Fire brigades need to see a fire from above before they send people in: where it is spreading, what is hot under the roof, and how far away it is. We need a coaxial quadcopter with a gimbal camera, carried in a command vehicle and made ready by one gloved person without tools. It flies in smoke and rain and is handled roughly.

The sensors are chosen already: a zoom camera (50 × 60 mm), a thermal camera (44 × 44 mm) and a laser rangefinder (44 × 30 mm). Each is 90 mm long. Batteries must suit the brigades' 44.4 V chargers. Loss of the picture must not take the control link with it. A bystander must be able to cut every rotor by hand, without software.

This is a premium product: reliability comes before cost, but tooling must make sense at the volume. The maker is a small aircraft builder with its own machining, sheet-metal work and assembly. Outside suppliers offer mouldings, castings, forgings, extrusions, printed parts, composites and electronics.

| Target | Value |
|---|---|
| Yearly volume | 200 |
| Sensor payload | 0.6 kg |
| Take-off mass | at most 25 kg |
| Hover | 0.43 h (26 min) at 2.6 kW |
| Full thrust | at least 1.8 times the weight |
| Launch pad, rotors turning | 2.3 × 2.3 m |
| Stowed, standing on its feet | 750 × 950 × 600 mm |
| Camera view | endless pan; straight down to 20° above level |
| Camera slewing | 100°/s |
| Clearance under the camera | at least 75 mm |
| One motor stopped | controlled landing |
| Handling | 100 N sideways at any rotor |
| Hard landing | 3 g |

The designer's answer:

**What sizes the aircraft**

I allow 19 kg for the aircraft, but size it for 22 kg because an early tally runs that high. Three load cases follow:

- Flight: each arm lifts up to 110 N.
- Handling: 100 N at a rotor 400 mm from its hinge gives 40 N m.
- Landing: 22 kg at 3 g on two legs is about 324 N per leg.

**Rotors large enough to hover for 26 minutes**

Four 800 mm discs have 2.0 m² of area. Holding 216 N takes 216^1.5 / √(2 × 1.2 × 2.0) ≈ 1.45 kW in theory. A budget of 2.6 kW asks for 56% overall efficiency after coaxial, blade and motor losses.

Two 44.4 V, 15 Ah packs store 1,332 Wh. Using 85% of that at 2.6 kW gives 0.43 h.

Each motor drives its propeller directly. Hover at 2,450 rpm takes about 325 W × 0.85 / 257 rad/s = 1.1 N m, against 1.5 N m rated. At 3,500 rpm the need rises to 2.2 N m, against a 2.5 N m peak.

The rotor axes stand 900 × 1,200 mm apart, which leaves about 100 mm between the front discs.

| Choice | Taken | Alternative | Why it loses |
|---|---|---|---|
| Rotor | 800 mm | 600 mm | Ideal power rises by a third, to about 3.5 kW in all; hover falls to about 20 min |
| Stowing | Arms swing level round the body | Arms fold up | 414 + 452 mm = 866 mm high |
| | | Arms fold down | 452 mm of arm hangs from 414 mm; it meets the floor |
| Pan wiring | Slip ring | Cable loop | It winds up, so pan is not endless |
| Pan and tilt drive | Direct | Geared | Backlash shows in a long zoom picture |

**Arms that wrap round the body**

The side arms fold first, through 134°. The other two then fold through 115° across nose and tail. Blades lie back along their arms. The tail motor's axis ends 375 mm from the centre and its bell adds 45 mm, so the stowed length is about 840 mm. The width is about 634 mm.

Each arm turns on a hollow post between two bronze bushes about 107 mm apart. Full thrust makes 44 N m, or 410 N per bush. Where the arm's aluminium sleeve enters the post, the 20/14 mm spigot sees 110 N × 354 mm / 597 mm³ = 65 MPa. The 22/18 mm carbon tube sees about 60 MPa nominal at the rear flange.

A sprung bolt with a 5° cone locks the post without play. At 40 N m it carries 3.6 kN, about 100 MPa on its seat, so the bolt is hardened and the post is 7075.

The bolt's knob hangs below the deck, where a thumb reaches it. That puts it 42 mm off the bolt's axis, with 33 mm of guide. Such a bolt jams once friction exceeds 33 / (2 × 42) ≈ 0.4. It therefore runs in PTFE grease, which must be renewed.

**Blades that pull 1.2 kN**

A 46 g blade with its centre of mass near 190 mm pulls 0.046 × 0.19 × 366² ≈ 1.2 kN. It swings on an 8 mm pin milled in one with the hub. A clamp ties the two pin tops together.

**A camera head that turns without end**

Pan and tilt use frameless motors of 0.3 N m rated torque. The turning turret, about 2.1 kg at a 75 mm radius, has an inertia near 0.012 kg m². Reaching 100°/s in 0.1 s takes 0.21 N m. The head alone takes about 0.1 N m.

Thin 17 × 26 mm bearings leave room for the slip ring inside the pan shaft and the head's lead inside a trunnion. Four rubber mounts isolate the turret. There is no roll axis.

**Legs**

The 22 mm legs lean out by 17°. At 324 N a straight landing puts 35 N m on a leg's mount. If the foot also scrapes sideways at half that force, the total is about 91 N m. The tube bends most at the socket's mouth: 83 N m / 577 mm³ = 144 MPa. I estimate the mount's strength at 165 N m, still to be tested. The hinge pillar's foot is screwed to the leg socket to brace it.

**Materials and processes at 200 a year**

| Pieces | Material | Process and what it asks |
|---|---|---|
| Lugs, pillars, posts, hubs | 7075 | Milled; no tooling |
| Sleeves, pivots | 7075 | Turned |
| Hinge bushes | Phosphor bronze | Turned, pressed in |
| Lock bolts | 420 stainless | Turned, hardened, ground |
| Decks | 6061, 2 mm | Laser cut |
| Walls, battery tray, camera cradle | 5052, 1 to 2 mm | Laser cut and bent; reliefs at folds |
| Motor bases, bells, motor blocks | 6061 | Turned or milled |
| Motor and pan shafts | 303 stainless | Turned |
| Cover | ASA | Formed over one tool; sides lean inward |
| Head shells, cheeks | PC-ABS | Injection moulded; draft, even walls |
| Hood, light baffle, cover rails | PA12 | Powder printed |
| Feet, lead guards | EPDM | Moulded |

Blades, tubes, motor windings, bearings, speed controllers, radios and cameras are bought.

**Power, signals and the stop button**

Eight motors at 26 A and the turret at 3 A need 211 A. The packs can give 300 A together. Each motor has its own fuse, controller and signal lead. An arm's six leads run down through the hollow post and out along the tube, so none is exposed.

The stop button's contacts act directly on the main switch. It sits in the right wall, level with the 400 mm gap between front and rear discs. Control uses 2.4 GHz and video 5.8 GHz.

**Assembly and service**

Motors and arms are built and wired on the bench. Each arm then tilts into its corner, and the upper lug goes on last, so an arm comes out again with its loom. The turret hangs on four screws. Four push-button latches free the cover, and buckled straps free the packs.

**Check against the brief**

| Target | Verdict |
|---|---|
| 200 a year | Processes chosen for it; not costed, so whether five mould tools and the cover's forming tool pay must be worked out before they are ordered |
| 0.6 kg payload | Met: the sensors and video board weigh about 0.6 kg |
| 25 kg | Met: 19 kg estimated, 22 kg on the pessimistic tally |
| 0.43 h at 2.6 kW | The packs suffice at 2.6 kW: 1,332 × 0.85 / 2,600 = 0.435 h, with 15% charge left. That hover takes no more isn't shown; to be tested, and if it does, mass must come off or the packs must grow |
| Thrust 1.8 × weight | 440 / 216 = 2.0 at 22 kg; to be tested |
| Pad 2.3 m | Met: 1.70 × 2.00 m |
| Stowed size | Met without the stop boom: about 634 × 840 × 517 mm; to be checked with it |
| View | Travel met: endless pan, 90° down, 25° up; view missed in part, as lower propellers cross many upward views |
| 100°/s | Torque suffices; to be tested |
| 75 mm clearance | Met: 90 mm |
| One motor stopped | To be tested: its partner gives about 55 N against a 47 to 54 N share, which the flight controller must ease to 40 N |
| 100 N handling | Missed while a greased lock bolt can slip out; about 100 MPa on the lock's seat, 175 MPa in the fold's stop, to be tested |
| 3 g landing | To be tested at the leg mount |
| Smoke and rain | To be tested |
| 44.4 V, no tools, separate links | 44.4 V packs, and latches, buckles and arm locks that work by hand: met; use by one gloved person, lifting included, to be tested. The links have their own modules and bands; that video leaves control undisturbed isn't shown |
| Hand stop | Missed: it works without software, but the hand passes about 200 mm from turning rotors; the button, collared against knocks in flight, must move onto a stiff folding boom, out past the rotor tips 850 mm from the centreline, and its stowage be worked out |

I see these weak spots, and not all may stay:

- At 22 kg, a stopped motor leaves almost no thrust in reserve on that arm. The flight controller must therefore be set to ease it and the opposite arm: at 40 N each, the other two carry (216 − 80) / 2 = 68 N of their 110 N.
- A dry lock bolt can jam, while grease on its cone lowers the friction that keeps it in. An arm could then fold in flight, so each knob needs a catch that closes only with the bolt home and holds it there, at one more movement per arm. Its pivot, its spring and its room beside the leg socket have to be worked out.
- The fuselage is vented and the motors have only a narrow gap against rain. Circuit boards and windings therefore get a waterproof coating, and the motors sealed bearings.
- Legs show in level views, and the horizon tilts when the aircraft banks. The lower propellers turn 139 mm above the tilt axis and reach out to about 1.1 m from it at the front, so they enter the picture from about 7° above level; the rear aerials do from about 15°. Clearing 20° all round, out to the rear tips, takes 1.23 m × tan 20° = 448 mm, hence 309 mm more height and 826 mm stowed. Would the brigades accept upward views only through the gaps between the discs, widest at the sides, with the stop boom showing in the right-hand one?
- The two radios' aerials are only 100 mm apart, so separation rests on their bands. Control range must be measured with the video sending at full power; if it falls, the aerials must move apart.

Open points, not yet in the model that follows:

- Holding up release: stop boom, lock catches.
- To settle before tooling is ordered: the brigades' answer on upward views, and whether the tools pay at 200 a year.

design.py (build123d, millimetres) builds the pieces and their assembly, and ends with product, the parts list, where each made piece names the folder of its shop programs. Its other words: bodies: what moves as one, the first standing still; joins: how the copies of a body hold; joints: a tree, each at 0 in the pose drawn; stops: copies that meet at the end of a range; springs: their two ends; cables: drawn only; order: each copy with the way it comes from, and how far; show: about six seconds of the product at work; yearly: how many are made in a year; spec: the ratings, loads, sizes and flows of such a product; drives: what moves each axis; tools: tool points with their payload; balances: it walks, flies, swims or balances; tolerances: datums, sizes and fits that matter, by piece. Part 1 of 4:

FILE: design.py
"""Coaxial X8 observation multirotor with folding arms and a two-axis camera turret."""

import math
from bisect import bisect
from functools import cache
from itertools import accumulate

from build123d import *


# Skeleton
POST_X, POST_Y = 204, 285  # the fold axes
ARM_L, ARM_ANGLE, ARM_Z = 400, 52, 414
FOLDS = (115, 134)  # the arms wrap anticlockwise round the fuselage: two across nose and tail, two along its sides
STOW = 3  # the folded blades lie back along their arm, so many degrees outward
TURRET_Y, TURRET_Z = -100, 187  # where pan and tilt cross
TILT_UP, TILT_DOWN = 25, 90
BLADE_ANGLES = (-39, -41, 39, 41, -34, -34, 34, 34)  # where the rotors are parked, from +x

# Screws: pitch, clearance hole
PITCH = {3: 0.5, 4: 0.7, 5: 0.8, 6: 1}
CLEAR = {3: 3.4, 4: 4.5}
SUNK = 2.24  # ISO 10642 head over thread diameter
CLINCH = {3: (4.2, 6.3, 1.5), 4: (5.4, 7.9, 2)}  # clinch nuts: hole, body, height
CLINCH_HOLE = CLINCH[3][0]  # also for the M3 standoffs
PIN_PRESS, SEAT_PRESS = 0.02, 0.012  # dowel holes and bearing seats (M7) are this much under size
PAIR_BAND, JOURNAL_BAND = 0.02, 0.1  # plus or minus, on what spaces a pair of bearings and on the length of a motor's journal

# Decks and walls
DECK_Z, DECK_T, WALL_H = 352, 2, 108
FLOOR_Z = DECK_Z + DECK_T
ROOF_Z = FLOOR_Z + WALL_H
MIDDLE_Z = FLOOR_Z + WALL_H / 2
DECK_CORNERS = [(96, 282, 400), (246, 322, 25), (175, 146, 200)]  # a quarter: x, y, radius
WALL_T, WALL_R, FLANGE_W, FLANGE_HOLE = 1, 1, 15, 9
PANEL_Y, PANEL_W, PANEL_MITRE = 274, 355, 11
PANEL_SCREWS = (-135, -45, 45, 135)
VENT_D, VENT_PITCH, VENT_COUNT, VENT_Z = 5.5, (9.5, 10.8), (31, 9), 410
SIDE_X, SIDE_STRAIGHT, SIDE_FLANGE_L, SIDE_RELIEF = 172, 350, 330, 2
FLARE_L, FLARE_ANGLE = 85, 19
SIDE_SCREWS = (-145, 0, 145)
FILTER = (304, 96, 4)
ARM_NOTCH = (12, 27)  # in the side wall's end, for the folded arm
STAY_AT, STAY_D, STAY_L = (-169, -276.6), 3, 120  # the rod at the front panel's left end
LEAF, LEAF_Z = (30, 34, 1), 394  # the leaf between rod and panel
# Battery, power and avionics bays, and two windows: x, y, width, length
HATCHES = [(0, 52, 296, 252), (0, 190, 248, 100), (0, -182, 262, 116), (-85, -99, 92, 26), (85, -99, 92, 26)]
GROMMET_U, GROMMET_HOLE, POST_HOLE = -80, 24, 34  # an XT60 plug passes the grommet, and the post tilts in its hole

# Cover
COVER_Z, COVER_T, COVER_SHEET = 466, 1.8, 2
RIM = [(0, 280), (62, 282), (118, 290), (163, 303), (194, 310), (217, 308), (232, 296), (236, 279), (229, 259), (214, 235), (201, 205), (196, 165), (195, 90), (195, 0)]
EAVES = [(1, 0), (0.995, 16), (0.95, 20)]  # share of the rim's size, height
OVALS = [(165, 240, 29), (115, 185, 51), (20, 45, 51)]  # the eaves flow through these into the crown: half width, half length, height
SEAL_T, SEAL_W, SEAL_INSET = 3, 5, 0.5
CREASE, CREASE_R = [(184, 32, 1.5), (173, 56, -1.2), (160, 84, 1.5)], 6  # on each flank: x, y and the height of its floor over the dome
RAIL_X, RAIL_W, RAIL_L, RAIL_FOOT = 181, 11, 250, 14
LATCH_Y, LATCH_D, LATCH_H = (-100, 100), 12, 5.5  # M12 x 0.75; its height over the deck
STUD_BALL, STUD_DROP, STUD_COLLAR, STUD_L = 5, 4.5, 1, 5  # the latch's ball stud

# Arm hinge; u runs outward along the open arm from the fold axis, v across it
LUG_T, LUG_R, LUG_W, LUG_TAIL, LUG_PAD = 6, 19, 24, -48, 26
PILLAR_U, PILLAR_T, PILLAR_R = -21, 12, 4
PILLAR_BACK = PILLAR_U - PILLAR_T / 2
PILLAR_L = WALL_H - LUG_T
PILLAR_SCREWS = [(PILLAR_U, v) for v in (-7, 7)]
TAIL_SCREWS = [(-41, v) for v in (-7, 7)]
BRACE_W, BRACE_H, BRACE_END, TOE_H, TOE_END = 14, 36, -65.5, 9, -79  # the pillar's foot houses the lock and braces the leg's pad
BUSH_D, BUSH_FLANGE_T, PIVOT_D = 23, 2.5, 20
POST_D, POST_BORE, POST_SEAT, POST_THREAD = 27, 17, 10, 20
POST_PLAY = 0.15  # to each bush's flange
POST_Z = FLOOR_Z + LUG_T + BUSH_FLANGE_T + POST_PLAY
POST_L = ROOF_Z + DECK_T - BUSH_FLANGE_T - POST_Z - POST_PLAY
PIVOT_THREAD, PIVOT_HEX, PIVOT_PILOT = 18, 12, 12.3  # M18 x 1; the key socket is the cable way
STUB_D, STUB_U, STUB_BLEND, SPIGOT_D, SPIGOT_L, STUB_BORE = 25, 46, 3, 20, 31, 14
CABLE_BUSH = (12, 7, 1)  # bore, length and flange of the plastic bush where the loom turns into the arm
SPIGOT_SEAT = SPIGOT_L + CABLE_BUSH[2] + 0.2
LOCK_Z, LOCK_D, LOCK_L, LOCK_STROKE, LOCK_PLAY = 388, 10, 40, 6, 0.03
LOCK_TIP, LOCK_TAPER, LOCK_NOSE = 7, 5, 6.5  # the bolt's cone, self-locking only while dry: small end, half angle, length
LOCK_U, STOW_SEAT = -POST_BORE / 2, (8, 3.5)  # the cone's tip; the blind seat that holds the folded arm
LOCK_SPRING = dict(wire=0.8, outer=9, active_coils=6, free_length=22, fitted_length=15)  # 8 N shut, 14 N open
HANDLE_U, HANDLE_D, HANDLE_THREAD, HANDLE_SEAT, KNOB = -41, 8, 6, 3.5, (14, 11)  # it screws into a flat so far under the bolt's axis
SCALLOP_R = STUB_D / 2 + 0.7  # in the pillar, for the folded arm's stub
STOP_Z, STOP, STOP_TIP, STOP_NOTCH = 457.5, (8, 6), -10.5, 8  # the pillar's nose: middle, width and height, reach; the post's notch
OVERRUN = 1  # degrees from each lock position to its stop, so that the bolt always finds its seat
ROOT_PIN_U, ROOT_PIN_D = 34, 3

# Arms
TUBE_D, TUBE_BORE, TUBE_PILOT = 22, 18, 13
JOINT_U = (170, 88)  # the square flange on front and rear arms
SLEEVE_D, SLEEVE_BORE, COLLAR_D, COLLAR_L = 24, 19, 26, 31
SQUARE, SQUARE_R, SQUARE_PITCH, SQUARE_T, COLLAR_T = 36, 1.5, 27, 3.5, 2.5
COLLAR_PIN_Z, COLLAR_PIN = 23, (3, 6)  # its end stands out below; it clocks the tube while the glue sets
BLOCK_IN, BLOCK_OUT, BLOCK_W, BLOCK_H = -52, 44, 38, 58  # about the rotor axis
BLOCK_NECK_D, BLOCK_NECK = 26, -72  # the block's round neck on the tube
BLOCK_WALL, BLOCK_END, JAW_END, JAW_H, JAW_SLIT, TUBE_END = 6, 37, -20, 27, 3, -22
SLIT_ENDS = (JAW_END + 2, BLOCK_IN + 10)
JAW_SCREWS, JAW_ACCESS = [(-26, y) for y in (-14.7, 14.7)], 6
TUBE_PIN_X, TUBE_PIN = -47, (3, 10)  # a dowel from each side keeps the motors upright on the tube
MOTOR_SCREWS = [(x, y) for x in (-16, 16) for y in (-15, 15)]  # M4 on a 44 circle
LEAD_X, LEAD_SLOT, GUARD_T, BLOCK_HOLE = 33, (14, 5.5), 1, 26
PLATE_T, PLATE_RISE, PLATE_PANEL = 2.5, 1.2, (-5, 76, 40)  # the raised panel's middle, length and height
PLATE_SCREWS = [(x, s * z) for x, z in ((-48, 20), (40, 9)) for s in (-1, 1)]
CAP, CAP_R, CAP_SLOT = (36, 54, 4), 4, (40, 10)
CAP_SCREWS = [(y, z) for y in (-10, 10) for z in (-18, 0, 18)]

# Motors; z counts from the block's face
PAD_D, PAD_T, PAD_BAR, PAD_HOLE = 52, 3, (80, 36), 32
BELL_D, BELL_RIM, BELL_TOP, BELL_FLAT, BELL_T = 90, 49, 53, 34, 2
STATOR_D, STATOR_BORE, STATOR_Z, STATOR_L, MAGNET_D = 81, 56, 14, 10, 87.6
STATOR_SLOTS, ROTOR_POLES, COIL_W = 36, 42, 5  # narrow poles let the thin steel ring carry their flux
BASE_D, BASE_TOP, BASE_TUBE, BASE_WELL, BASE_FLOOR = 86.6, 45, 27, 53, 6
MOTOR_BEARING = (12, 24, 6, 15.8)  # 6901: bore, outside, width, inner ring
PROP_SPIGOT, PROP_CIRCLE = 10, 23  # propeller seat: four M3 round a spigot
DRAINS = [(40, 6), (78, 5)]  # four holes on each circle drain and air the upturned bells: circle, hole
RETAINER, RETAINER_THREAD, RETAINER_NIP = (5.3, 15, 2), 5, 0.5  # a DIN 7349 washer clamps both inner rings and their sleeve, clear of the shaft's end
HUB_D, HUB_T, HUB_W, HUB_PINS, HUB_PIN_D, HUB_RECESS = 32, 4, 18, 21, 8, 2.2
HUB_STOP = (19.4, 8, 1)  # the bar that the folded blades meet: length, width, corner
CLAMP_T, CLAMP_EYE, CLAMP_WAIST = 3, 18, 12
BLADE_WASHER, SHIM_T, WAVE_T, ROOT_PLAY = (8.4, 16), 0.5, 0.6, 0.05  # each blade swings between a PTFE shim and a wave washer

# Blades: radius, then the size there
ROOT_T, ROOT_W, ROOT_END, BLADE_R = 4.5, 22, 32, 400
LEADING = [(ROOT_END, 11), (52, 12.5), (80, 18), (125, 34), (175, 49), (220, 53), (255, 44), (280, 29), (300, 23.5), (340, 23), (BLADE_R, 23)]
TRAILING = [(ROOT_END, -11), (70, -9), (365, -9), (384, -5), (394, 3), (BLADE_R, 15)]
THICKNESS = [(ROOT_END, ROOT_T), (180, ROOT_T), (300, 3), (380, 2), (BLADE_R, 1.3)]
TWIST = [(ROOT_END, 0), (52, 3), (105, 13), (160, 12.5), (220, 10), (300, 7.5), (BLADE_R, 6)]  # degrees
EDGE_LAND = [(ROOT_END, ROOT_T), (52, 3), (85, 0.9), (BLADE_R, 0.9)]
FOIL = [(0, 0), (0.06, 0.5), (0.16, 0.84), (0.32, 1), (0.55, 0.86), (0.8, 0.45), (1, 0)]  # share of chord, share of thickness
TWIST_AXIS = 14
STATIONS = [*range(ROOT_END, 373, 10), 380, 387, 392, 396, BLADE_R]

# Legs
LEG_X, LEG_Y, LEG_LEAN, LEG_HEADING, LEG_L = 143, 215, 17, 45, 352
SOCKET_D, SOCKET_L, SOCKET_STEP, SOCKET_FLOOR, SOCKET_EAR, SOCKET_SLIT = 29, 32, 19, 6, (26, 14), 1.5
SOCKET_SCREWS = [(20, 0), (-5, 17), (-5, -17)]
SOCKET_CLAMP = (-21, -25.5)
FOOT_H, FOOT_R = 8, 6

# Inside the fuselage
PACK, PACK_X, PACK_Y = (120, 216, 65), 62, 44
PACK_HANDLE, PACK_BAR, PACK_LEADS_Y = (102, 16, 29), 6, 112
TRAY_T, TRAY_R, TRAY_H, CUSHION = WALL_T, WALL_R, 30, (40, 190, 8)
TRAY_W, TRAY_L = 2 * PACK_X + PACK[0] + 2 * TRAY_T + 1, PACK[1] + 2 * TRAY_T + 1
TRAY_SCREWS = [(x, y) for x in (-PACK_X, PACK_X) for y in (-98, 0, 98)]
TRAY_WINDOWS = [(x, y, 22, 74) for x in (-PACK_X, PACK_X) for y in (-49, 49)] + [(0, 0, 12, 190)]
CUSHION_X = (-98, -26, 26, 98)
STRAP_W, STRAP_T = 25, 1.5
PACK_Z = FLOOR_Z + TRAY_T + CUSHION[2]
BOARD_T, STANDOFF_L = 1.6, 10
BOARD_Z = DECK_Z + STANDOFF_L
POWER_AT, POWER_SIZE, POWER_T, POWER_HOLES = (0, 207), (224, 98), 2.4, [(x, y) for x in (-107, 107) for y in (-44, 44)] + [(-58, 12), (58, 12)]
PACK_PLUGS, PACK_POLES, ARM_POLES = [(-36, -39), (36, -39)], 14, 7.2
ARM_PLUGS = [(x, y) for x, rows in ((-94, (-35, -22)), (94, (-35, -22)), (94, (-9, 4)), (-94, (-9, 4))) for y in rows]
POWER_PLUGS = dict(hub=(-96, 18), pilot=(-96, 29), turret=(100, 17), stop=[(100, 26), (100, 34)])
HUB_AT, HUB_SIZE, HUB_HOLES = (-76, -212), (76, 56), [(x, y) for x in (-34, 34) for y in (-24, 24)]
HUB_PLUGS = dict(supply=(-16, 22), pilot=(14, 22), pulses=[(-15, -8), (15, -8)], switch=(-31, 9), turret=(-19, 9), radio=(28, 9), fan=(30, -8),
                 arms=[(x, y) for x in (-21, 21, 7, -7) for y in (-16, -24)])
PILOT_AT, PILOT, PILOT_PLATE, PILOT_MOUNTS = (0, -150), (84, 44, 28), (120, 54, 2), [(x, y) for x in (-52, 52) for y in (-19, 19)]
PILOT_DAMPER = (10, 12)
RADIO_AT, RADIO, RADIO_SCREWS = (78, -214), (64, 46, 20), [(x, y) for x in (-26, 26) for y in (-17, 17)]
RECEIVER_AT, RECEIVER = (70, -100), (46, 26, 12)
GNSS_AT, GNSS, GNSS_SCREWS = (0, -100), (48, 16), [(-15, 0), (15, 0)]
ANTENNAS, ANTENNA, ANTENNA_STUD = [(x, y) for y in (25, 125) for x in (-140, 140)], (10, 95), (8, 10)  # under the belly: two for the receiver, two for the radio
FAN_Y, FAN_Z, FAN, FAN_HOLES = -254, 50, (60, 15), 50
FAN_BRACKET, BRACKET_T, FAN_FEET = (66, 84, 34), 1.5, [(-20, 26), (20, 26)]  # width, height, foot
SWITCH_Z, SWITCH_D, SWITCH_L = 418, 16, 18  # under the eaves, between the rotor discs: arming on the left, stop on the right

# Turret; about the crossing of its axes
HEAD_R, HEAD_FLAT, HEAD_X, HEAD_RIM, HEAD_T = 97, 51, 80.5, 71, 2.5
HEAD_SIDE_T, HEAD_DRAFT, HEAD_LIP = 2.2, 0.55, (1.2, 3)  # the lip's inset and length
SHELL_FILLET, FUNNEL_FILLET = 2, 1.3  # inside the head's shells and the cheeks where walls meet, and at the root of the zoom camera's funnel
CHEEK_X, CHEEK_L, CHEEK_R, CHEEK_END, CHEEK_T = 83.5, 31.5, 69, 36, 3
ZOOM_AT, THERMAL_AT, RANGER_AT = (-24, 6), (44, 18), (44, -36)
ZOOM_D, THERMAL_D, RANGER_D, NECK_W, WINDOW_Y = 51, 47, 45, 16, -62
WINDOW_D, WINDOW_T, BAFFLE_T = 34, 2, 1.2
BAFFLE_GAPS = (0.1, 0.3)  # round the thermal barrel, which locates the baffle, and round the rest; black epoxy fills and seals both
BENCH_Y, CRADLE_T, CRADLE_R, CRADLE_H, CRADLE_L, CRADLE_NOSE = 32, 2, 2, 96, 66, 88
CRADLE_X = HEAD_X - HEAD_T
CAMERA_L = 90
CAMERAS = [(ZOOM_AT, (50, 60), (17, 22)), (THERMAL_AT, (44, 44), (-15, 15)), (RANGER_AT, (44, 30), (16, 0))]  # axis, section, screws
CAMERA_PLUGS, HEAD_PLUG, PLUG_HOLE = [(-24, 0), (40, 14), (40, -24)], (-62, 0), 9
VIDEO_POSTS = [(x, z) for x in (-54, 58) for z in (-16, 20)]
SHELL_SCREWS = [(y, z) for y in (-20, 20) for z in (-37, 37)]  # reached past the yoke arms with the cheeks off and the head looking down
TRUNNION_D, TRUNNION_CIRCLE, TRUNNION_BORE = 40, 30, 11
O_RING, O_RING_STEP = (38, 1.5), (38.2, 1.9)  # on each trunnion's flange; the shells squeeze it by a fifth
BUNG, HEAD_LEAD_D = (15, 1.5, 4, 0.6), 3  # what shuts each trunnion's bore: flange, its height, shank's length and squeeze; the lead through the left one
HEAD_SEAL, HEAD_SEAL_GAP = 1.5, 1  # sponge between the lip and the floor of its rebate
DESICCANT_AT, DESICCANT = (-45, -37), (40, 18, 6)
TURRET_BEARING = (17, 26, 5, 19.9)  # 6803
TORQUER_D, TORQUER_L, ROTOR_D, ROTOR_L, SPACER_L, NUT_L = 50, 12, 30, 8, 4, 5
YOKE_T, YOKE_W, YOKE_TOP, YOKE_LOBES, YOKE_DUCT, YOKE_STOP = 8, 40, 100, 31, (10, 5), (13, 58)
YOKE_SCREWS, TILT_PIN_D = (-13, 13), 3
READER_T, READER_SEAT, HOUSING_D, HOUSING_SPIGOT = 3, (46, 2.5), 55, 1.2  # the seat brings the tilt reader level with its ring: bore, height
BRIDGE_T, BRIDGE_D, BRIDGE_TAB, BRIDGE_WELL = 6, 72, (54, 60), (HOUSING_D, 112, 12, 4.5)
PAN_Z = YOKE_TOP + BRIDGE_T
PAN_CIRCLE, PAN_STATOR_TOP, PAN_TOP, PAN_FLANGE, PAN_SCREWS, PAN_BORE = 62, 128, 143, 32, 25, 12.5
PAN_READER, PAN_RING, PAN_ENCODER_Z = (52, 4), (15, 3), 109  # outside and height, bore and height, their common middle
SCREEN_BORE, SCREEN_T, PORT_D = 19, 1, 4  # a steel disc keeps the motor's field off the encoder; the motor's leads leave above it
HOOD_R, HOOD_TOP, HOOD_WING, HOOD_T = 72, 135, 116, 2
HOOD_SCREWS = [(x, y) for x in (-63, 63) for y in (-14, 14)]
DRIVER_Y, DRIVER, DRIVER_SCREWS = 49, (52, 20, 20), (-21, 21)
DAMPER, DAMPERS, SPIDER_T = (15, 15), [(x, y) for x in (-100, 100) for y in (-60, 60)], 3
SLIP_RING, SLIP_FLANGE, SLIP_ROTOR = (12.4, 26), (18, 1.5), (5, 5)  # diameter and length of each
SPIDER_Z = DECK_Z - DAMPER[1] - SPIDER_T - TURRET_Z

UP = (Align.CENTER, Align.CENTER, Align.MIN)
DOWN = (Align.CENTER, Align.CENTER, Align.MAX)
CUT = Mode.SUBTRACT
FLIP = Rot(180, 0, 0)


# Features


def polar(r, angle):
    return r * math.cos(math.radians(angle)), r * math.sin(math.radians(angle))


def circle_of(d, count=4, first=45):
    return [polar(d / 2, first + 360 * k / count) for k in range(count)]


def shifted(points, by):
    return [(x + by[0], y + by[1]) for x, y in points]


def quartered(quarter):
    """A whole outline, clockwise, from the corners of its first quarter."""
    half = quarter + [(x, -y, *r) for x, y, *r in reversed(quarter) if y]
    return half + [(-x, y, *r) for x, y, *r in reversed(half) if x]


def rounded(corners):
    """A face through corners (x, y) or (x, y, radius)."""
    points, turns, edges = [Vector(c[:2]) for c in corners], [], []
    for k, (p, corner) in enumerate(zip(points, corners)):
        a, b = (points[k - 1] - p).normalized(), (points[(k + 1) % len(points)] - p).normalized()
        r, half = sum(corner[2:]), math.radians(a.get_angle(b)) / 2
        turns.append((p + a * r / math.tan(half), p + (a + b).normalized() * (r / math.sin(half) - r), p + b * r / math.tan(half)) if r else (p,))
    for before, turn in zip(turns[-1:] + turns, turns):
        if (turn[0] - before[-1]).length > 1e-6:
            edges.append(Edge.make_line(before[-1], turn[0]))
        if len(turn) > 1:
            edges.append(Edge.make_three_point_arc(*turn))
    face = Face(Wire(edges))
    return face if face.normal_at().Z > 0 else -face


def turn(outside, inside=()):
    """Revolves an outer and an inner contour (radius, z), both listed the same way along the axis."""
    inside = inside or [(0, z) for r, z, *_ in (outside[0], outside[-1]) if r]
    revolve(Plane.XZ * rounded([*outside, *reversed(inside)]), Axis.Z)


def bore(d, depth):
    Cylinder(d / 2, depth, align=DOWN, mode=CUT)


def tap(d, depth):
    """A blind thread, with three pitches of core hole under it."""
    bore(d, depth)
    bore(d - PITCH[d], depth + 3 * PITCH[d])


def sink(d, depth):
    """A clearance hole, countersunk for ISO 10642."""
    bore(CLEAR[d], depth)
    Cone(d / 2, SUNK * d / 2, (SUNK - 1) * d / 2, align=DOWN, mode=CUT)


def lead_in(d, size=0.4):
    Cone(d / 2, d / 2 + size, size, align=DOWN, mode=CUT)


def holes(points, d):
    with Locations(*points):
        Circle(d / 2, mode=CUT)


def bar(a, b, width):
    """A round-ended bar or slot between two centres."""
    a, b = Vector(a), Vector(b)
    with Locations((a + b) / 2):
        SlotCenterToCenter((b - a).length, width, rotation=math.degrees(math.atan2((b - a).Y, (b - a).X)))


def blend_inside(sketch, r):
    """Rounds the corners at which an outline's pieces meet."""
    face = sketch.faces()[0]
    corners = [v for v in face.outer_wire().vertices() if sum(face.is_inside(Vector(v) + Vector(polar(0.5, a))) for a in range(7, 360, 10)) > 19]
    fillet(corners, r)


def at(points, z=0, turned=Rot()):
    return Locations(*[Pos(x, y, z) * turned for x, y in points])


def facing(origin, normal):
    return Plane(origin, z_dir=normal).location


def eased(rows, x):
    """The size at x, on a smooth curve through the rows that never overshoots them."""
    rates = [(b[1] - a[1]) / (b[0] - a[0]) for a, b in zip(rows, rows[1:])]
    slopes = [rates[0], *(2 * p * q / (p + q) if p * q > 0 else 0 for p, q in zip(rates, rates[1:])), rates[-1]]
    k = min(bisect([r[0] for r in rows], x), len(rows) - 1) - 1
    h = rows[k + 1][0] - rows[k][0]
    t = (x - rows[k][0]) / h
    return (1 - t) ** 2 * ((1 + 2 * t) * rows[k][1] + t * h * slopes[k]) + t * t * ((3 - 2 * t) * rows[k + 1][1] + (t - 1) * h * slopes[k + 1])


def channel(width, leg, t, r):
    """The section of a sheet with both edges folded up."""
    w = width / 2
    return rounded([(-w, leg), (-w, 0, r + t), (w, 0, r + t), (w, leg), (w - t, leg), (w - t, t, r), (t - w, t, r), (t - w, leg)])


def corner_frame(sx, sy):
    return Pos(sx * POST_X, sy * POST_Y) * Rot(0, 0, ARM_ANGLE * sx * sy + 90 * (1 - sx))


def leg_frame(sx, sy):
    return Pos(sx * LEG_X, sy * LEG_Y) * Rot(0, 0, LEG_HEADING * sx * sy + 90 * (1 - sx))


def placed(frame, points):
    return [tuple((frame * Pos(p)).position)[:2] for p in points]


QUARTERS = [(-1, -1), (1, -1), (1, 1), (-1, 1)]  # front left, front right, rear right, rear left
CORNERS = [corner_frame(*q) for q in QUARTERS]
LEGS = [leg_frame(*q) for q in QUARTERS]
LEG_ON_LUG = CORNERS[2].inverse() * LEGS[2]
WALL_SCREWS = [(x, s * (PANEL_Y - FLANGE_HOLE)) for s in (-1, 1) for x in PANEL_SCREWS] + [(s * (SIDE_X - FLANGE_HOLE), y) for s in (-1, 1) for y in SIDE_SCREWS]
LATCHES = [(s * RAIL_X, y) for s in (-1, 1) for y in LATCH_Y]
BOARD_POSTS = shifted(POWER_HOLES, POWER_AT) + shifted(HUB_HOLES, HUB_AT)
FLOOR_SCREWS = shifted(TRAY_SCREWS, (0, PACK_Y)) + shifted(FAN_FEET, (0, FAN_Y)) + shifted(RADIO_SCREWS, RADIO_AT) + shifted(PILOT_MOUNTS, PILOT_AT)
CAMERA_SCREWS = [(x + s * dx, z + s * dz) for (x, z), _, (dx, dz) in CAMERAS for s in (-1, 1)]


# Fuselage


@cache
def rim_points(count=96):
    """Evenly spaced round the cover's rim, clockwise from the tail."""
    rim = [Vector(p) for p in quartered(RIM)]
    curve = Edge.make_spline(rim, periodic=True, parameters=[0, *accumulate((b - a).length for a, b in zip(rim, rim[1:] + rim[:1]))])
    return [curve @ (k / count) for k in range(count)]


def closed_curve(points):
    return Wire([Edge.make_spline(points, periodic=True, parameters=list(range(len(points) + 1)))])


def heading(row, k):
    return (row[(k + 1) % len(row)] - row[k - 1]).normalized()


def rim_face(inset):
    rim = rim_points()
    return Face(closed_curve([p - Vector(0, 0, 1).cross(heading(rim, k)) * inset for k, p in enumerate(rim)]))


@cache
def dome(wall=0, steps=20):
    """The cover's outer body, or the room inside a wall: ribs rise from the eared rim and flow level into the crown."""
    ribs = []
    for k, p in enumerate(rim_points()):
        c, s = polar(1, 360 * k / len(rim_points()))
        ribs.append(Edge.make_bezier(*[p * size + (0, 0, z) for size, z in EAVES], *[(width * s, length * c, z) for width, length, z in OVALS]))
    rings = []
    for share in ((j / steps) ** 1.5 for j in range(steps + 1)):
        row = [rib @ share for rib in ribs]
        rises = [rib % share if share else Vector(0, 0, 1) for rib in ribs]
        rings.append(closed_curve([p - rises[k].cross(heading(row, k)).normalized() * wall for k, p in enumerate(row)]))
    return Solid.make_loft(rings)


@cache
def creased_dome(wall=0):
    """The dome with a shallow crease pressed into each flank."""
    points = []
    for x, y, height in CREASE:
        top, normal = max(dome().find_intersection_points(Axis((x, y, 0), (0, 0, 1))), key=lambda hit: hit[0].Z)
        points.append(top + normal * (CREASE_R + height))
    path = Edge.make_three_point_arc(*points)
    with BuildPart() as creases:
        with BuildSketch(Plane(path @ 0, z_dir=path % 0, x_dir=path.arc_center - path @ 0)):
            Circle(CREASE_R + wall)
        sweep(path=path)
        mirror(about=Plane.YZ)
    return dome(wall).cut(*creases.solids())


@cache
def make_cover():
    with BuildPart() as cover:
        add(creased_dome())
        add(creased_dome(COVER_T), mode=CUT)
    return cover.part


RAIL_ARCH = LATCH_H + STUD_COLLAR


@cache
def make_cover_rail():
    # Bonded under the cover, it stands on the upper deck and carries two ball studs over their latches
    foot = ROOF_Z + DECK_T - COVER_Z
    with BuildPart() as rail:
        with Locations((RAIL_X, 0, foot)):
            Box(RAIL_W, RAIL_L, 40, align=UP)
        add(dome(COVER_T + 0.1), mode=Mode.INTERSECT)
        with BuildSketch(Plane.YZ):
            with Locations((0, foot)):
                RectangleRounded(RAIL_L - 2 * RAIL_FOOT, 2 * RAIL_ARCH, 2)
            with Locations((0, foot + RAIL_ARCH + 6)):  # it passes under the crease
                RectangleRounded(RAIL_L / 2, 40, 6, align=(Align.CENTER, Align.MIN))
        extrude(amount=2 * RAIL_X, mode=CUT)
        with at([(RAIL_X, y) for y in LATCH_Y], foot + RAIL_ARCH, FLIP):
            bore(5, 7.5)
    return rail.part


def handle_slot(width):
    """Its inner end stops the lock's handle; the outer leaves the cone room to seat."""
    with BuildSketch() as slot:
        bar((HANDLE_U + 1, 0), (HANDLE_U - LOCK_STROKE + 0.2, 0), width)
    return slot.sketch


@cache
def make_lower_deck():
    with BuildPart() as deck:
        with BuildSketch():
            add(rounded(quartered(DECK_CORNERS)))
            for corner, leg in zip(CORNERS, LEGS):
                holes(placed(corner, [(0, 0)]), PIVOT_D + 1)
                holes(placed(corner, PILLAR_SCREWS) + placed(leg, SOCKET_SCREWS), CLEAR[4])
                add(corner * handle_slot(HANDLE_D + 1), mode=CUT)
            holes(shifted(DAMPERS, (0, TURRET_Y)), CLEAR[4])
            holes(WALL_SCREWS + FLOOR_SCREWS + [STAY_AT], CLEAR[3])
            holes(BOARD_POSTS, CLINCH_HOLE)
            holes([(0, TURRET_Y)], GROMMET_HOLE)
            holes(ANTENNAS, ANTENNA_STUD[0] + 0.3)
        extrude(amount=DECK_T)
    return deck.part


@cache
def make_upper_deck():
    with BuildPart() as deck:
        with BuildSketch():
            add(rim_face(SEAL_INSET))
            for x, y, width, length in HATCHES:
                with Locations((x, y)):
                    RectangleRounded(width, length, 12, mode=CUT)
            for corner in CORNERS:
                holes(placed(corner, [(0, 0)]), POST_HOLE)
                holes(placed(corner, PILLAR_SCREWS), CLEAR[4])
                holes(placed(corner, TAIL_SCREWS), CLINCH[4][0])
                holes(placed(corner, [(GROMMET_U, 0)]), GROMMET_HOLE)
            holes(LATCHES, LATCH_D + 0.3)
            holes(WALL_SCREWS + shifted(GNSS_SCREWS, GNSS_AT) + [STAY_AT], CLEAR[3])
        extrude(amount=DECK_T)
    return deck.part


def vent_holes():
    """Across the panel and up from its middle."""
    rise = VENT_Z - MIDDLE_Z
    return [((i - (VENT_COUNT[0] - 1) / 2) * VENT_PITCH[0], rise + (j - (VENT_COUNT[1] - 1) / 2) * VENT_PITCH[1]) for j in range(VENT_COUNT[1]) for i in range(VENT_COUNT[0])]


@cache
def make_vent_panel():
    # The rear one is the air outlet
    w, fold = PANEL_W / 2, WALL_T + WALL_R
    with BuildPart() as panel:
        extrude(Plane.YZ * channel(WALL_H, FLANGE_W, WALL_T, WALL_R), w, both=True)
        for s in (-1, 1):
            extrude(Plane.XZ * rounded([(s * w, fold), (s * w, FLANGE_W), (s * (w - PANEL_MITRE), FLANGE_W)]), WALL_H, both=True, mode=CUT)
        with Locations(*[facing((x, WALL_H / 2, FLANGE_HOLE), (0, 1, 0)) for x in PANEL_SCREWS]):
            bore(CLINCH_HOLE, WALL_H)
        with at(vent_holes(), WALL_T):
            bore(VENT_D, WALL_T)
    return panel.part


SWITCH_AT = (0, SWITCH_Z - MIDDLE_Z)


@cache
def make_side_wall():
    # Its ends flare out to the corner pillars
    w, (run, drop) = SIDE_STRAIGHT / 2, polar(FLARE_L, FLARE_ANGLE)
    dz, dx = polar(WALL_T, FLARE_ANGLE)
    knee = WALL_T * math.tan(math.radians(FLARE_ANGLE / 2))
    half = [(w, 0, WALL_R), (w + run, -drop), (w + run + dx, dz - drop), (w + knee, WALL_T, WALL_R + WALL_T)]
    with BuildPart() as wall:
        extrude(Plane.XZ * rounded(half + [(-x, *rest) for x, *rest in reversed(half)]), WALL_H / 2, both=True)
        with at([(0, -WALL_H / 2), (0, WALL_H / 2)]):
            Box(SIDE_FLANGE_L + 2 * SIDE_RELIEF, 2 * (WALL_T + WALL_R + 1), 4 * WALL_T, mode=CUT)
        extrude(Plane.YZ * channel(WALL_H, FLANGE_W, WALL_T, WALL_R), SIDE_FLANGE_L / 2, both=True)
        with Locations(*[facing((x, WALL_H / 2, FLANGE_HOLE), (0, 1, 0)) for x in SIDE_SCREWS]):
            bore(CLINCH_HOLE, WALL_H)
        with at([SWITCH_AT], WALL_T):
            bore(SWITCH_D + 0.2, WALL_T)
        with Locations(Pos(w + run, ARM_Z - MIDDLE_Z, -drop) * Rot(0, FLARE_ANGLE, 0)):
            Box(2 * ARM_NOTCH[0], ARM_NOTCH[1], 4 * WALL_T, mode=CUT)
    return wall.part


def slab(size, r):
    with BuildPart() as piece:
        with BuildSketch():
            RectangleRounded(size[0], size[1], r)
        extrude(amount=size[2])
    return piece.part


@cache
def make_filter():
    return slab(FILTER, 3)


@cache
def make_cushion():
    return slab(CUSHION, 3)


STRAP_SLOT = (STRAP_W + 2, STRAP_T + 1, PACK_Z - FLOOR_Z - STRAP_T / 2)  # width, height, above the floor


@cache
def make_battery_tray():
    fold = TRAY_T + TRAY_R
    with BuildPart() as tray:
        extrude(Plane.XZ * channel(TRAY_W, TRAY_H, TRAY_T, TRAY_R), TRAY_L / 2 - fold - 1, both=True)
        extrude(Plane.YZ * channel(TRAY_L, TRAY_H, TRAY_T, TRAY_R), TRAY_W / 2 - fold - 1, both=True)
        with BuildSketch():
            for x, y, width, length in TRAY_WINDOWS:
                with Locations((x, y)):
                    RectangleRounded(width, length, 5)
            with Locations(*TRAY_SCREWS):
                Circle(CLINCH_HOLE / 2)
            with Locations(*tray_reliefs()):
                Circle(5)
        extrude(amount=TRAY_T, mode=CUT)
        with BuildSketch(Plane.XZ):
            with Locations(*[(x, STRAP_SLOT[2]) for x in (-PACK_X, PACK_X)]):
                RectangleRounded(*STRAP_SLOT[:2], 0.5)
        extrude(amount=TRAY_L, both=True, mode=CUT)
    return tray.part


def tray_reliefs():
    """Room for the heads of the turret's rear damper screws."""
    return [(x, y + TURRET_Y - PACK_Y) for x, y in DAMPERS if y > 0]


@cache
def make_fan_bracket():
    width, height, foot = FAN_BRACKET
    t = r = BRACKET_T
    with BuildPart() as bracket:
        extrude(Plane.YZ * rounded([(0, height), (0, 0, r + t), (foot, 0), (foot, t), (t, t, r), (t, height)]), width / 2, both=True)
        with at(FAN_FEET, t):
            bore(CLINCH_HOLE, t)
        with BuildSketch(Plane.XZ):
            with Locations((0, FAN_Z)):
                Circle(FAN[0] / 2 - 2)
                with GridLocations(FAN_HOLES, FAN_HOLES, 2, 2):
                    Circle(CLINCH_HOLE / 2)
        extrude(amount=-t, mode=CUT)
    return bracket.part


@cache
def make_pilot_plate():
    with BuildPart() as plate:
        with BuildSketch():
            RectangleRounded(*PILOT_PLATE[:2], 8)
            RectangleRounded(PILOT[0] - 24, PILOT[1] - 20, 6, mode=CUT)
            holes(PILOT_MOUNTS, CLEAR[3])
        extrude(amount=PILOT_PLATE[2])
    return plate.part


def bare_board(size, fixings, t):
    with BuildPart() as board:
        with BuildSketch():
            RectangleRounded(*size, 3)
            holes(fixings, 3.2)
        extrude(amount=t)
    return board.part


@cache
def make_power_board():
    return bare_board(POWER_SIZE, POWER_HOLES, POWER_T)


@cache
def make_hub_board():
    return bare_board(HUB_SIZE, HUB_HOLES, BOARD_T)


# Arm hinge


@cache
def lug_outline(lower):
    with BuildSketch() as lug:
        Circle(LUG_R)
        if lower:  # it runs on inside the fuselage to back the leg socket
            pad = LEG_ON_LUG.position
            Rectangle(-pad.X, LUG_W, align=(Align.MAX, Align.CENTER))
            with Locations(pad):
                Circle(LUG_PAD)
        else:
            add(rounded([(0, LUG_W / 2), (LUG_TAIL, LUG_W / 2, 4), (LUG_TAIL, -LUG_W / 2, 4), (0, -LUG_W / 2)]))
        blend_inside(lug, 7)
    return lug.sketch


def bush_seat(lug):
    chamfer(lug.edges().group_by(Axis.Z)[0] + lug.edges().group_by(Axis.Z)[-1], 0.8)
    with Locations(Pos(0, 0, LUG_T), FLIP):
        bore(BUSH_D, LUG_T)
        lead_in(BUSH_D)


@cache
def make_lower_lug():
    with BuildPart() as lug:
        extrude(lug_outline(True), LUG_T)
        bush_seat(lug)
        with at(PILLAR_SCREWS + placed(LEG_ON_LUG, SOCKET_SCREWS), LUG_T):
            bore(CLEAR[4], LUG_T)
        with at(placed(LEG_ON_LUG, [(0, 0)]), LUG_T):
            bore(TUBE_D, LUG_T)
        extrude(handle_slot(HANDLE_D + 1), LUG_T, mode=CUT)
    return lug.part


@cache
def make_upper_lug():
    with BuildPart() as lug:
        extrude(lug_outline(False), LUG_T)
        bush_seat(lug)
        with at(PILLAR_SCREWS + TAIL_SCREWS, LUG_T):
            sink(4, LUG_T)
    return lug.part


PILLAR_FOOT, PILLAR_FRONT = FLOOR_Z + LUG_T, PILLAR_U + PILLAR_T / 2
SPRING_U = LOCK_U - LOCK_L - LOCK_SPRING["fitted_length"]  # the floor of the bolt's bore
GUIDE_L = PILLAR_FRONT - LOCK_U + LOCK_L + LOCK_STROKE + 2  # it is reamed so deep


def stop_nose():
    return Plane.YZ.offset(STOP_TIP) * Pos(0, STOP_Z - PILLAR_FOOT) * rounded(quartered([(STOP[0] / 2, STOP[1] / 2)]))


def pillar_profile(front=PILLAR_FRONT):
    """From the side: column, lock housing and toe."""
    return Plane.XZ * rounded([(front, 0), (front, PILLAR_L), (PILLAR_BACK, PILLAR_L), (PILLAR_BACK, BRACE_H, 8), (BRACE_END, BRACE_H, 2),
                               (BRACE_END, TOE_H, 3.2), (TOE_END, TOE_H), (TOE_END, 0)])


def toe_screw(k):
    """The leg socket's outer screw, which passes through the toe."""
    return placed(CORNERS[k].inverse() * LEGS[k], SOCKET_SCREWS[:1])


def pillar(k):
    with BuildPart() as piece:
        with BuildSketch():
            with Locations((PILLAR_U, 0)):
                Rectangle(PILLAR_T, LUG_W)
        extrude(amount=PILLAR_L)
        fillet(piece.edges().filter_by(Axis.Z).group_by(Axis.X)[-1], PILLAR_R)
        extrude(pillar_profile(), BRACE_W / 2, both=True)
        extrude(stop_nose(), PILLAR_U - STOP_TIP)
        for z, turned in ((PILLAR_L, Rot()), (0, FLIP)):
            with at(PILLAR_SCREWS, z, turned):
                tap(4, 10)
        with at(toe_screw(k), TOE_H):
            bore(CLEAR[4], TOE_H)
        with Locations(facing((PILLAR_FRONT, 0, LOCK_Z - PILLAR_FOOT), (1, 0, 0))):
            bore(LOCK_D - 0.2, PILLAR_FRONT - SPRING_U)
            bore(LOCK_D, GUIDE_L)
            lead_in(LOCK_D)
        extrude(handle_slot(HANDLE_D + 0.4), LOCK_Z - PILLAR_FOOT, mode=CUT)
        with Locations(facing((0, 0, ARM_Z - PILLAR_FOOT), (*polar(-1, FOLDS[k] + OVERRUN), 0))):
            bore(2 * SCALLOP_R, STUB_U)
    return piece.part


@cache
def make_pillar():
    return pillar(0)


@cache
def make_side_pillar():
    return pillar(1)


def stop_notch(fold):
    """The sector at the post's top that the pillar's nose sweeps."""
    reach = POST_D
    a, b = Vector(polar(1, 180 - fold - OVERRUN)), Vector(polar(1, 180 + OVERRUN))
    root = -(a + b).normalized() * STOP[0] / 2 / math.sin(math.radians(fold / 2 + OVERRUN))
    return rounded([tuple(p)[:2] for p in (root, root + a * reach, (a + b) * reach, root + b * reach)])


def cone_radius(run):
    """Of the lock bolt's nose and its seat, so far from the tip."""
    return LOCK_TIP / 2 + run * math.tan(math.radians(LOCK_TAPER))


def hinge_post(fold):
    # Its origin is where the arm's axis meets the fold axis
    low = POST_Z - ARM_Z
    top = low + POST_L
    with BuildPart() as post:
        with Locations((0, 0, low)):
            Cylinder(POST_D / 2, POST_L, rotation=(0, 0, 240), align=UP)
        with BuildSketch(Plane.YZ):
            Circle(STUB_D / 2)
        extrude(amount=STUB_U)
        fillet([e for e in post.edges() if e.geom_type not in (GeomType.LINE, GeomType.CIRCLE)], STUB_BLEND)
        with Locations(Pos(0, 0, top), Pos(0, 0, low) * FLIP):
            bore(POST_BORE, POST_L)
            bore(PIVOT_THREAD, POST_THREAD)
            bore(PIVOT_D, POST_SEAT)
            lead_in(PIVOT_D)
        with Locations(facing((STUB_U, 0, 0), (1, 0, 0))):
            bore(STUB_BORE, STUB_U)
            bore(SPIGOT_D + 0.1, SPIGOT_SEAT)
            lead_in(SPIGOT_D + 0.1)
        extrude(Pos(0, 0, top) * stop_notch(fold), -STOP_NOTCH, mode=CUT)
        # The lock's tapered seat for flight and its blind one for transport
        with Locations(facing((LOCK_U + 2, 0, LOCK_Z - ARM_Z), (-1, 0, 0))):
            Cone(cone_radius(-2), cone_radius(LOCK_NOSE), LOCK_NOSE + 2, align=UP, mode=CUT)
        with Locations(facing((*polar(POST_D / 2, 180 - fold), LOCK_Z - ARM_Z), (*polar(1, 180 - fold), 0))):
            bore(*STOW_SEAT)
        with Locations(Pos(ROOT_PIN_U, 0, -STUB_D / 2) * FLIP):
            bore(ROOT_PIN_D - PIN_PRESS, STUB_D / 2)
    return post.part


@cache
def make_post():
    return hinge_post(FOLDS[0])


@cache
def make_side_post():
    return hinge_post(FOLDS[1])


BOLT_R, BOLT_EYE = (LOCK_D - LOCK_PLAY) / 2, LOCK_U - HANDLE_U
BOLT_OUT = [(cone_radius(0) - 0.5, 0), (cone_radius(0.5), 0.5), (cone_radius(LOCK_NOSE), LOCK_NOSE), (BOLT_R, LOCK_NOSE + 1), (BOLT_R, LOCK_L - 0.3), (BOLT_R - 0.3, LOCK_L)]


@cache
def make_lock_bolt():
    # The spring wedges its cone into the post, which takes up play and wear
    # Its shank and bore are coated with waterproof PTFE grease at assembly, so that the offset knob can't cock it
    with BuildPart() as bolt:
        turn(BOLT_OUT)
        with Locations(facing((HANDLE_SEAT, 0, BOLT_EYE), (1, 0, 0))):
            Box(LOCK_D, LOCK_D, LOCK_D, align=UP, mode=CUT)
            bore(HANDLE_THREAD, LOCK_D)
    return bolt.part


KNOB_TOP, HANDLE_STUD = DECK_Z - 1 - LOCK_Z + HANDLE_SEAT, 7


def handle_contour():
    """z counts from the shoulder that bears on the bolt's flat."""
    r, low = KNOB[0] / 2, KNOB_TOP - KNOB[1]
    return [(r - 1.5, low), (r, low + 1.5), (r, KNOB_TOP - 0.5), (r - 0.5, KNOB_TOP), (HANDLE_D / 2, KNOB_TOP), (HANDLE_D / 2, 0), *threaded_end(HANDLE_THREAD, 0, HANDLE_STUD)]


@cache
def make_lock_handle():
    # Its knob hangs under the deck's corner: a thumb pushes it inward, and it stands outward only when the bolt is home
    with BuildPart() as handle:
        turn(handle_contour())
    return handle.part


@cache
def make_lock_spring():
    return ring(LOCK_SPRING["outer"] - 2 * LOCK_SPRING["wire"], LOCK_SPRING["outer"], LOCK_SPRING["fitted_length"])


BUSH_OUT = [(BUSH_D / 2 - 0.3, -LUG_T), (BUSH_D / 2 + 0.02, 0.6 - LUG_T), (BUSH_D / 2 + 0.02, 0), (POST_D / 2, 0), (POST_D / 2, BUSH_FLANGE_T)]
BUSH_BORE = PIVOT_D + 0.04  # it closes by about 0.03 as the bush is pressed in
BUSH_IN = [(BUSH_BORE / 2 + 0.3, -LUG_T), (BUSH_BORE / 2, 0.3 - LUG_T), (BUSH_BORE / 2, BUSH_FLANGE_T)]


@cache
def make_bush():
    with BuildPart() as bush:
        turn(BUSH_OUT, BUSH_IN)
    return bush.part


def threaded_end(d, start, length, way=1):
    """A relief groove, then a thread of pitch 1 with its lead-in."""
    r = d / 2
    return [(r - 0.75, start), (r - 0.75, start + 2 * way), (r, start + 2 * way), (r, start + (length - 0.7) * way), (r - 0.7, start + length * way)]


PIVOT_SHANK, PIVOT_NOSE = LUG_T + BUSH_FLANGE_T + POST_SEAT, 8
PIVOT_OUT = [(PIVOT_D / 2 - 0.025, 0), (PIVOT_D / 2 - 0.025, PIVOT_SHANK - 0.3), (PIVOT_D / 2 - 0.3, PIVOT_SHANK), *threaded_end(PIVOT_THREAD, PIVOT_SHANK, PIVOT_NOSE)]
PIVOT_IN = [(8.5, 0), (PIVOT_PILOT / 2, 2.5), (PIVOT_PILOT / 2, PIVOT_SHANK + PIVOT_NOSE)]


@cache
def make_pivot():
    with BuildPart() as pivot:
        turn(PIVOT_OUT, PIVOT_IN)
        with BuildSketch():
            RegularPolygon(PIVOT_HEX / 2, 6, major_radius=False)
        extrude(amount=PIVOT_SHANK + PIVOT_NOSE, mode=CUT)
    return pivot.part


# Arms

SQUARE_BLANK = math.sqrt(2) * (SQUARE / 2 - SQUARE_R) + SQUARE_R + 0.2  # radius of the flange before it is squared
SQUARE_HOLES = circle_of(SQUARE_PITCH * math.sqrt(2))


def square_off(z, t):
    with BuildSketch(Plane.XY.offset(z)) as rest:
        Circle(SQUARE_BLANK + 1)
        RectangleRounded(SQUARE, SQUARE, SQUARE_R, mode=CUT)
    extrude(rest.sketch, t, mode=CUT)


def sleeve_contours(joint):
    """Outside and inside; z counts from the stub's mouth."""
    end, spigot, socket = joint - STUB_U, SPIGOT_D / 2, TUBE_D / 2 + 0.05
    floor = end - TUBE_PILOT - 0.5
    outside = [(spigot - 0.5, -SPIGOT_L), (spigot, 0.5 - SPIGOT_L), (spigot, 0), (SLEEVE_D / 2, 0), (SLEEVE_D / 2, end - 18), (COLLAR_D / 2, end - 17),
               (COLLAR_D / 2, end - SQUARE_T, 1), (SQUARE_BLANK, end - SQUARE_T), (SQUARE_BLANK, end)]
    inside = [(STUB_BORE / 2, -SPIGOT_L), (STUB_BORE / 2, 4), (SLEEVE_BORE / 2, 4.9), (SLEEVE_BORE / 2, floor), (socket, floor), (socket, end - 0.5), (socket + 0.5, end)]
    return outside, inside


def sleeve(joint):
    end = joint - STUB_U
    with BuildPart() as piece:
        turn(*sleeve_contours(joint))
        square_off(end - SQUARE_T, SQUARE_T)
        with at(SQUARE_HOLES, end):
            bore(3, SQUARE_T)
        with Locations(facing((SPIGOT_D / 2, 0, ROOT_PIN_U - STUB_U), (1, 0, 0))):
            bore(ROOT_PIN_D, SPIGOT_D / 2)
    return piece.part


@cache
def make_front_sleeve():
    return sleeve(JOINT_U[0])


@cache
def make_rear_sleeve():
    return sleeve(JOINT_U[1])


COLLAR_OUT = [(SQUARE_BLANK, 0), (SQUARE_BLANK, COLLAR_T), (COLLAR_D / 2, COLLAR_T, 1), (COLLAR_D / 2, COLLAR_L - 0.5), (COLLAR_D / 2 - 0.5, COLLAR_L)]
COLLAR_IN = [(TUBE_D / 2 + 0.1, 0), (TUBE_D / 2 + 0.1, COLLAR_L - 0.4), (TUBE_D / 2 + 0.5, COLLAR_L)]


@cache
def make_collar():
    with BuildPart() as collar:
        turn(COLLAR_OUT, COLLAR_IN)
        square_off(0, COLLAR_T)
        with at(SQUARE_HOLES, COLLAR_T):
            sink(3, COLLAR_T)
        with Locations(facing((COLLAR_D / 2, 0, COLLAR_PIN_Z), (1, 0, 0))):
            bore(COLLAR_PIN[0] - PIN_PRESS, COLLAR_D / 2)
    return collar.part


def block_window():
    """The bay for the two speed controllers; the tube's clamp jaws reach into it."""
    x, z, jaw = BLOCK_IN + BLOCK_WALL + 1, BLOCK_H / 2 - BLOCK_WALL, JAW_H / 2
    half = [(JAW_END, jaw), (x, jaw, 4.5), (x, z, 4.5), (BLOCK_END, z, 4.5)]
    return rounded(half + [(u, -w, *r) for u, w, *r in reversed(half)])


def jaw_slit():
    with BuildSketch() as slit:
        bar(*[(x, 0) for x in SLIT_ENDS], JAW_SLIT)
    return slit.sketch


def lead_slot(more=0):
    with BuildSketch() as slot:
        with Locations((LEAD_X, 0)):
            SlotOverall(*[v + 2 * more for v in LEAD_SLOT], rotation=90)
    return slot.sketch

def cap_slot():
    with BuildSketch() as slot:
        SlotOverall(*CAP_SLOT, rotation=90)
    return slot.sketch


def block_outline(h=BLOCK_H / 2):
    return rounded([(BLOCK_IN, -h, 3), (BLOCK_OUT, -h, 2), (BLOCK_OUT, h, 2), (BLOCK_IN, h, 3)])


@cache
def make_motor_block():
    w, h = BLOCK_W / 2, BLOCK_H / 2
    with BuildPart() as block:
        extrude(Plane.XZ * block_outline(), w, both=True)
        extrude(Plane.XZ * block_window(), w, both=True, mode=CUT)
        extrude(Plane.XZ * jaw_slit(), w, both=True, mode=CUT)
        with Locations(facing((BLOCK_NECK, 0, 0), (-1, 0, 0))):
            Cylinder(BLOCK_NECK_D / 2, BLOCK_IN - BLOCK_NECK, align=DOWN)
            bore(TUBE_D, TUBE_END - BLOCK_NECK)
            bore(TUBE_BORE, JAW_END - BLOCK_NECK)
            lead_in(TUBE_D)
        with Locations(facing((TUBE_PIN_X, w, 0), (0, 1, 0))):
            bore(TUBE_PIN[0] - PIN_PRESS, BLOCK_W)
        extrude(lead_slot(), h, both=True, mode=CUT)
        with at([(0, 0)], h):
            bore(BLOCK_HOLE, BLOCK_H)
        with at(MOTOR_SCREWS, h):
            bore(4, BLOCK_H)
        with at(JAW_SCREWS, h):
            bore(CLEAR[3], h)
            bore(3, BLOCK_H)
        with Locations(*[facing((x, y, s * h), (0, 0, s)) for x, y in JAW_SCREWS for s in (-1, 1)]):
            bore(JAW_ACCESS, BLOCK_WALL)
        with Locations(*[facing((x, s * w, z), (0, s, 0)) for x, z in PLATE_SCREWS for s in (-1, 1)]):
            tap(3, 6.5)
        with Locations(*[facing((BLOCK_OUT, y, z), (1, 0, 0)) for y, z in CAP_SCREWS]):
            bore(4, BLOCK_OUT - BLOCK_END + 1)
        extrude(Plane.YZ.offset(BLOCK_OUT) * cap_slot(), BLOCK_END - BLOCK_OUT - 1, mode=CUT)
    return block.part


def plate_outline():
    return block_outline(BLOCK_H / 2 - 1)


def plate_panel():
    x, length, height = PLATE_PANEL
    return Pos(x, 0) * rounded(quartered([(length / 2, height / 2, 3)]))


@cache
def make_controller_plate():
    # The block's side cover, and the heat sink of the speed controller behind it
    with BuildPart() as plate:
        extrude(plate_outline(), PLATE_T)
        extrude(plate_panel(), PLATE_T + PLATE_RISE)
        chamfer(plate.edges().group_by(Axis.Z)[-1], 0.8)
        with at(PLATE_SCREWS, PLATE_T):
            sink(3, PLATE_T)
    return plate.part


@cache
def make_end_cap():
    # Closes the slot through which the phase leads are plugged
    with BuildPart() as cap:
        with BuildSketch():
            RectangleRounded(*CAP[:2], CAP_R)
        extrude(amount=CAP[2])
        chamfer(cap.edges().group_by(Axis.Z)[-1], 1.5)
        with at(CAP_SCREWS, CAP[2]):
            bore(CLEAR[4], CAP[2])
    return cap.part


# Motors and propellers


@cache
def make_motor_pad():
    with BuildPart() as pad:
        with BuildSketch() as outline:
            Circle(PAD_D / 2)
            RectangleRounded(*PAD_BAR, 8)
            blend_inside(outline, 3)
            Circle(PAD_HOLE / 2, mode=CUT)
            add(lead_slot(), mode=CUT)
            holes(MOTOR_SCREWS, CLEAR[4])
        extrude(amount=PAD_T)
    return pad.part


def two_seats(bearing, low, high):
    """A bore with a bearing seat at each end, and shoulders that touch the outer rings only."""
    r, width = (bearing[1] - SEAT_PRESS) / 2, bearing[2]
    return [(r + 0.3, low), (r, low + 0.3), (r, low + width), (r - 1.2, low + width), (r - 1.2, high - width), (r, high - width), (r, high - 0.3), (r + 0.3, high)]


STATOR_TOP = STATOR_Z + STATOR_L
BASE_FLANGE = PAD_T + 1.5
GUARD_L = BASE_FLANGE + BLOCK_WALL
BASE_OUT = [(BASE_D / 2, PAD_T), (BASE_D / 2, BASE_FLANGE), (STATOR_BORE / 2 + 0.8, BASE_FLANGE), (STATOR_BORE / 2 + 0.8, STATOR_Z), (STATOR_BORE / 2 - 0.03, STATOR_Z),
            (STATOR_BORE / 2 - 0.03, STATOR_TOP - 0.4), (STATOR_BORE / 2 - 0.4, STATOR_TOP), (BASE_TUBE / 2, STATOR_TOP), (BASE_TUBE / 2, BASE_TOP)]
BASE_IN = two_seats(MOTOR_BEARING, PAD_T, BASE_TOP)


@cache
def make_motor_base():
    with BuildPart() as base:
        turn(BASE_OUT, BASE_IN)
        with BuildSketch(Plane.XY.offset(BASE_FLOOR)):
            Circle(BASE_WELL / 2)
            Circle(BASE_TUBE / 2, mode=CUT)
        extrude(amount=BASE_TOP, mode=CUT)
        extrude(lead_slot(), BASE_FLOOR, mode=CUT)
        with at(MOTOR_SCREWS, BASE_FLOOR):
            bore(CLEAR[4], BASE_FLOOR)
    return base.part


@cache
def make_lead_guard():
    # Lines the slot through motor base, pad and block for the three phase leads
    with BuildPart() as guard:
        extrude(lead_slot(GUARD_T), GUARD_T)
        extrude(lead_slot(0.2), -GUARD_L)
        extrude(lead_slot(-GUARD_T), GUARD_L, both=True, mode=CUT)
    return guard.part


BELL_OUT = [(BELL_D / 2, PAD_T), (BELL_D / 2, BELL_RIM, 1.2), (BELL_FLAT / 2, BELL_TOP)]
BELL_IN = [(MAGNET_D / 2 + 0.3, PAD_T), (MAGNET_D / 2 + 0.03, PAD_T + 0.5), (MAGNET_D / 2 + 0.03, STATOR_TOP + 1), (MAGNET_D / 2 - 0.3, STATOR_TOP + 1),
           (MAGNET_D / 2 - 0.3, BELL_RIM - 1.5, 1), (BELL_FLAT / 2, BELL_TOP - BELL_T), (PROP_SPIGOT / 2, BELL_TOP - BELL_T), (PROP_SPIGOT / 2, BELL_TOP)]


@cache
def make_bell():
    with BuildPart() as bell:
        turn(BELL_OUT, BELL_IN)
        with at(circle_of(PROP_CIRCLE), BELL_TOP):
            bore(CLEAR[3], BELL_T)
    return bell.part


@cache
def make_lower_bell():
    with BuildPart() as bell:
        add(make_bell())
        for circle, d in DRAINS:
            with at(circle_of(circle), BELL_TOP):
                bore(d, BELL_TOP - BASE_TOP)
    return bell.part
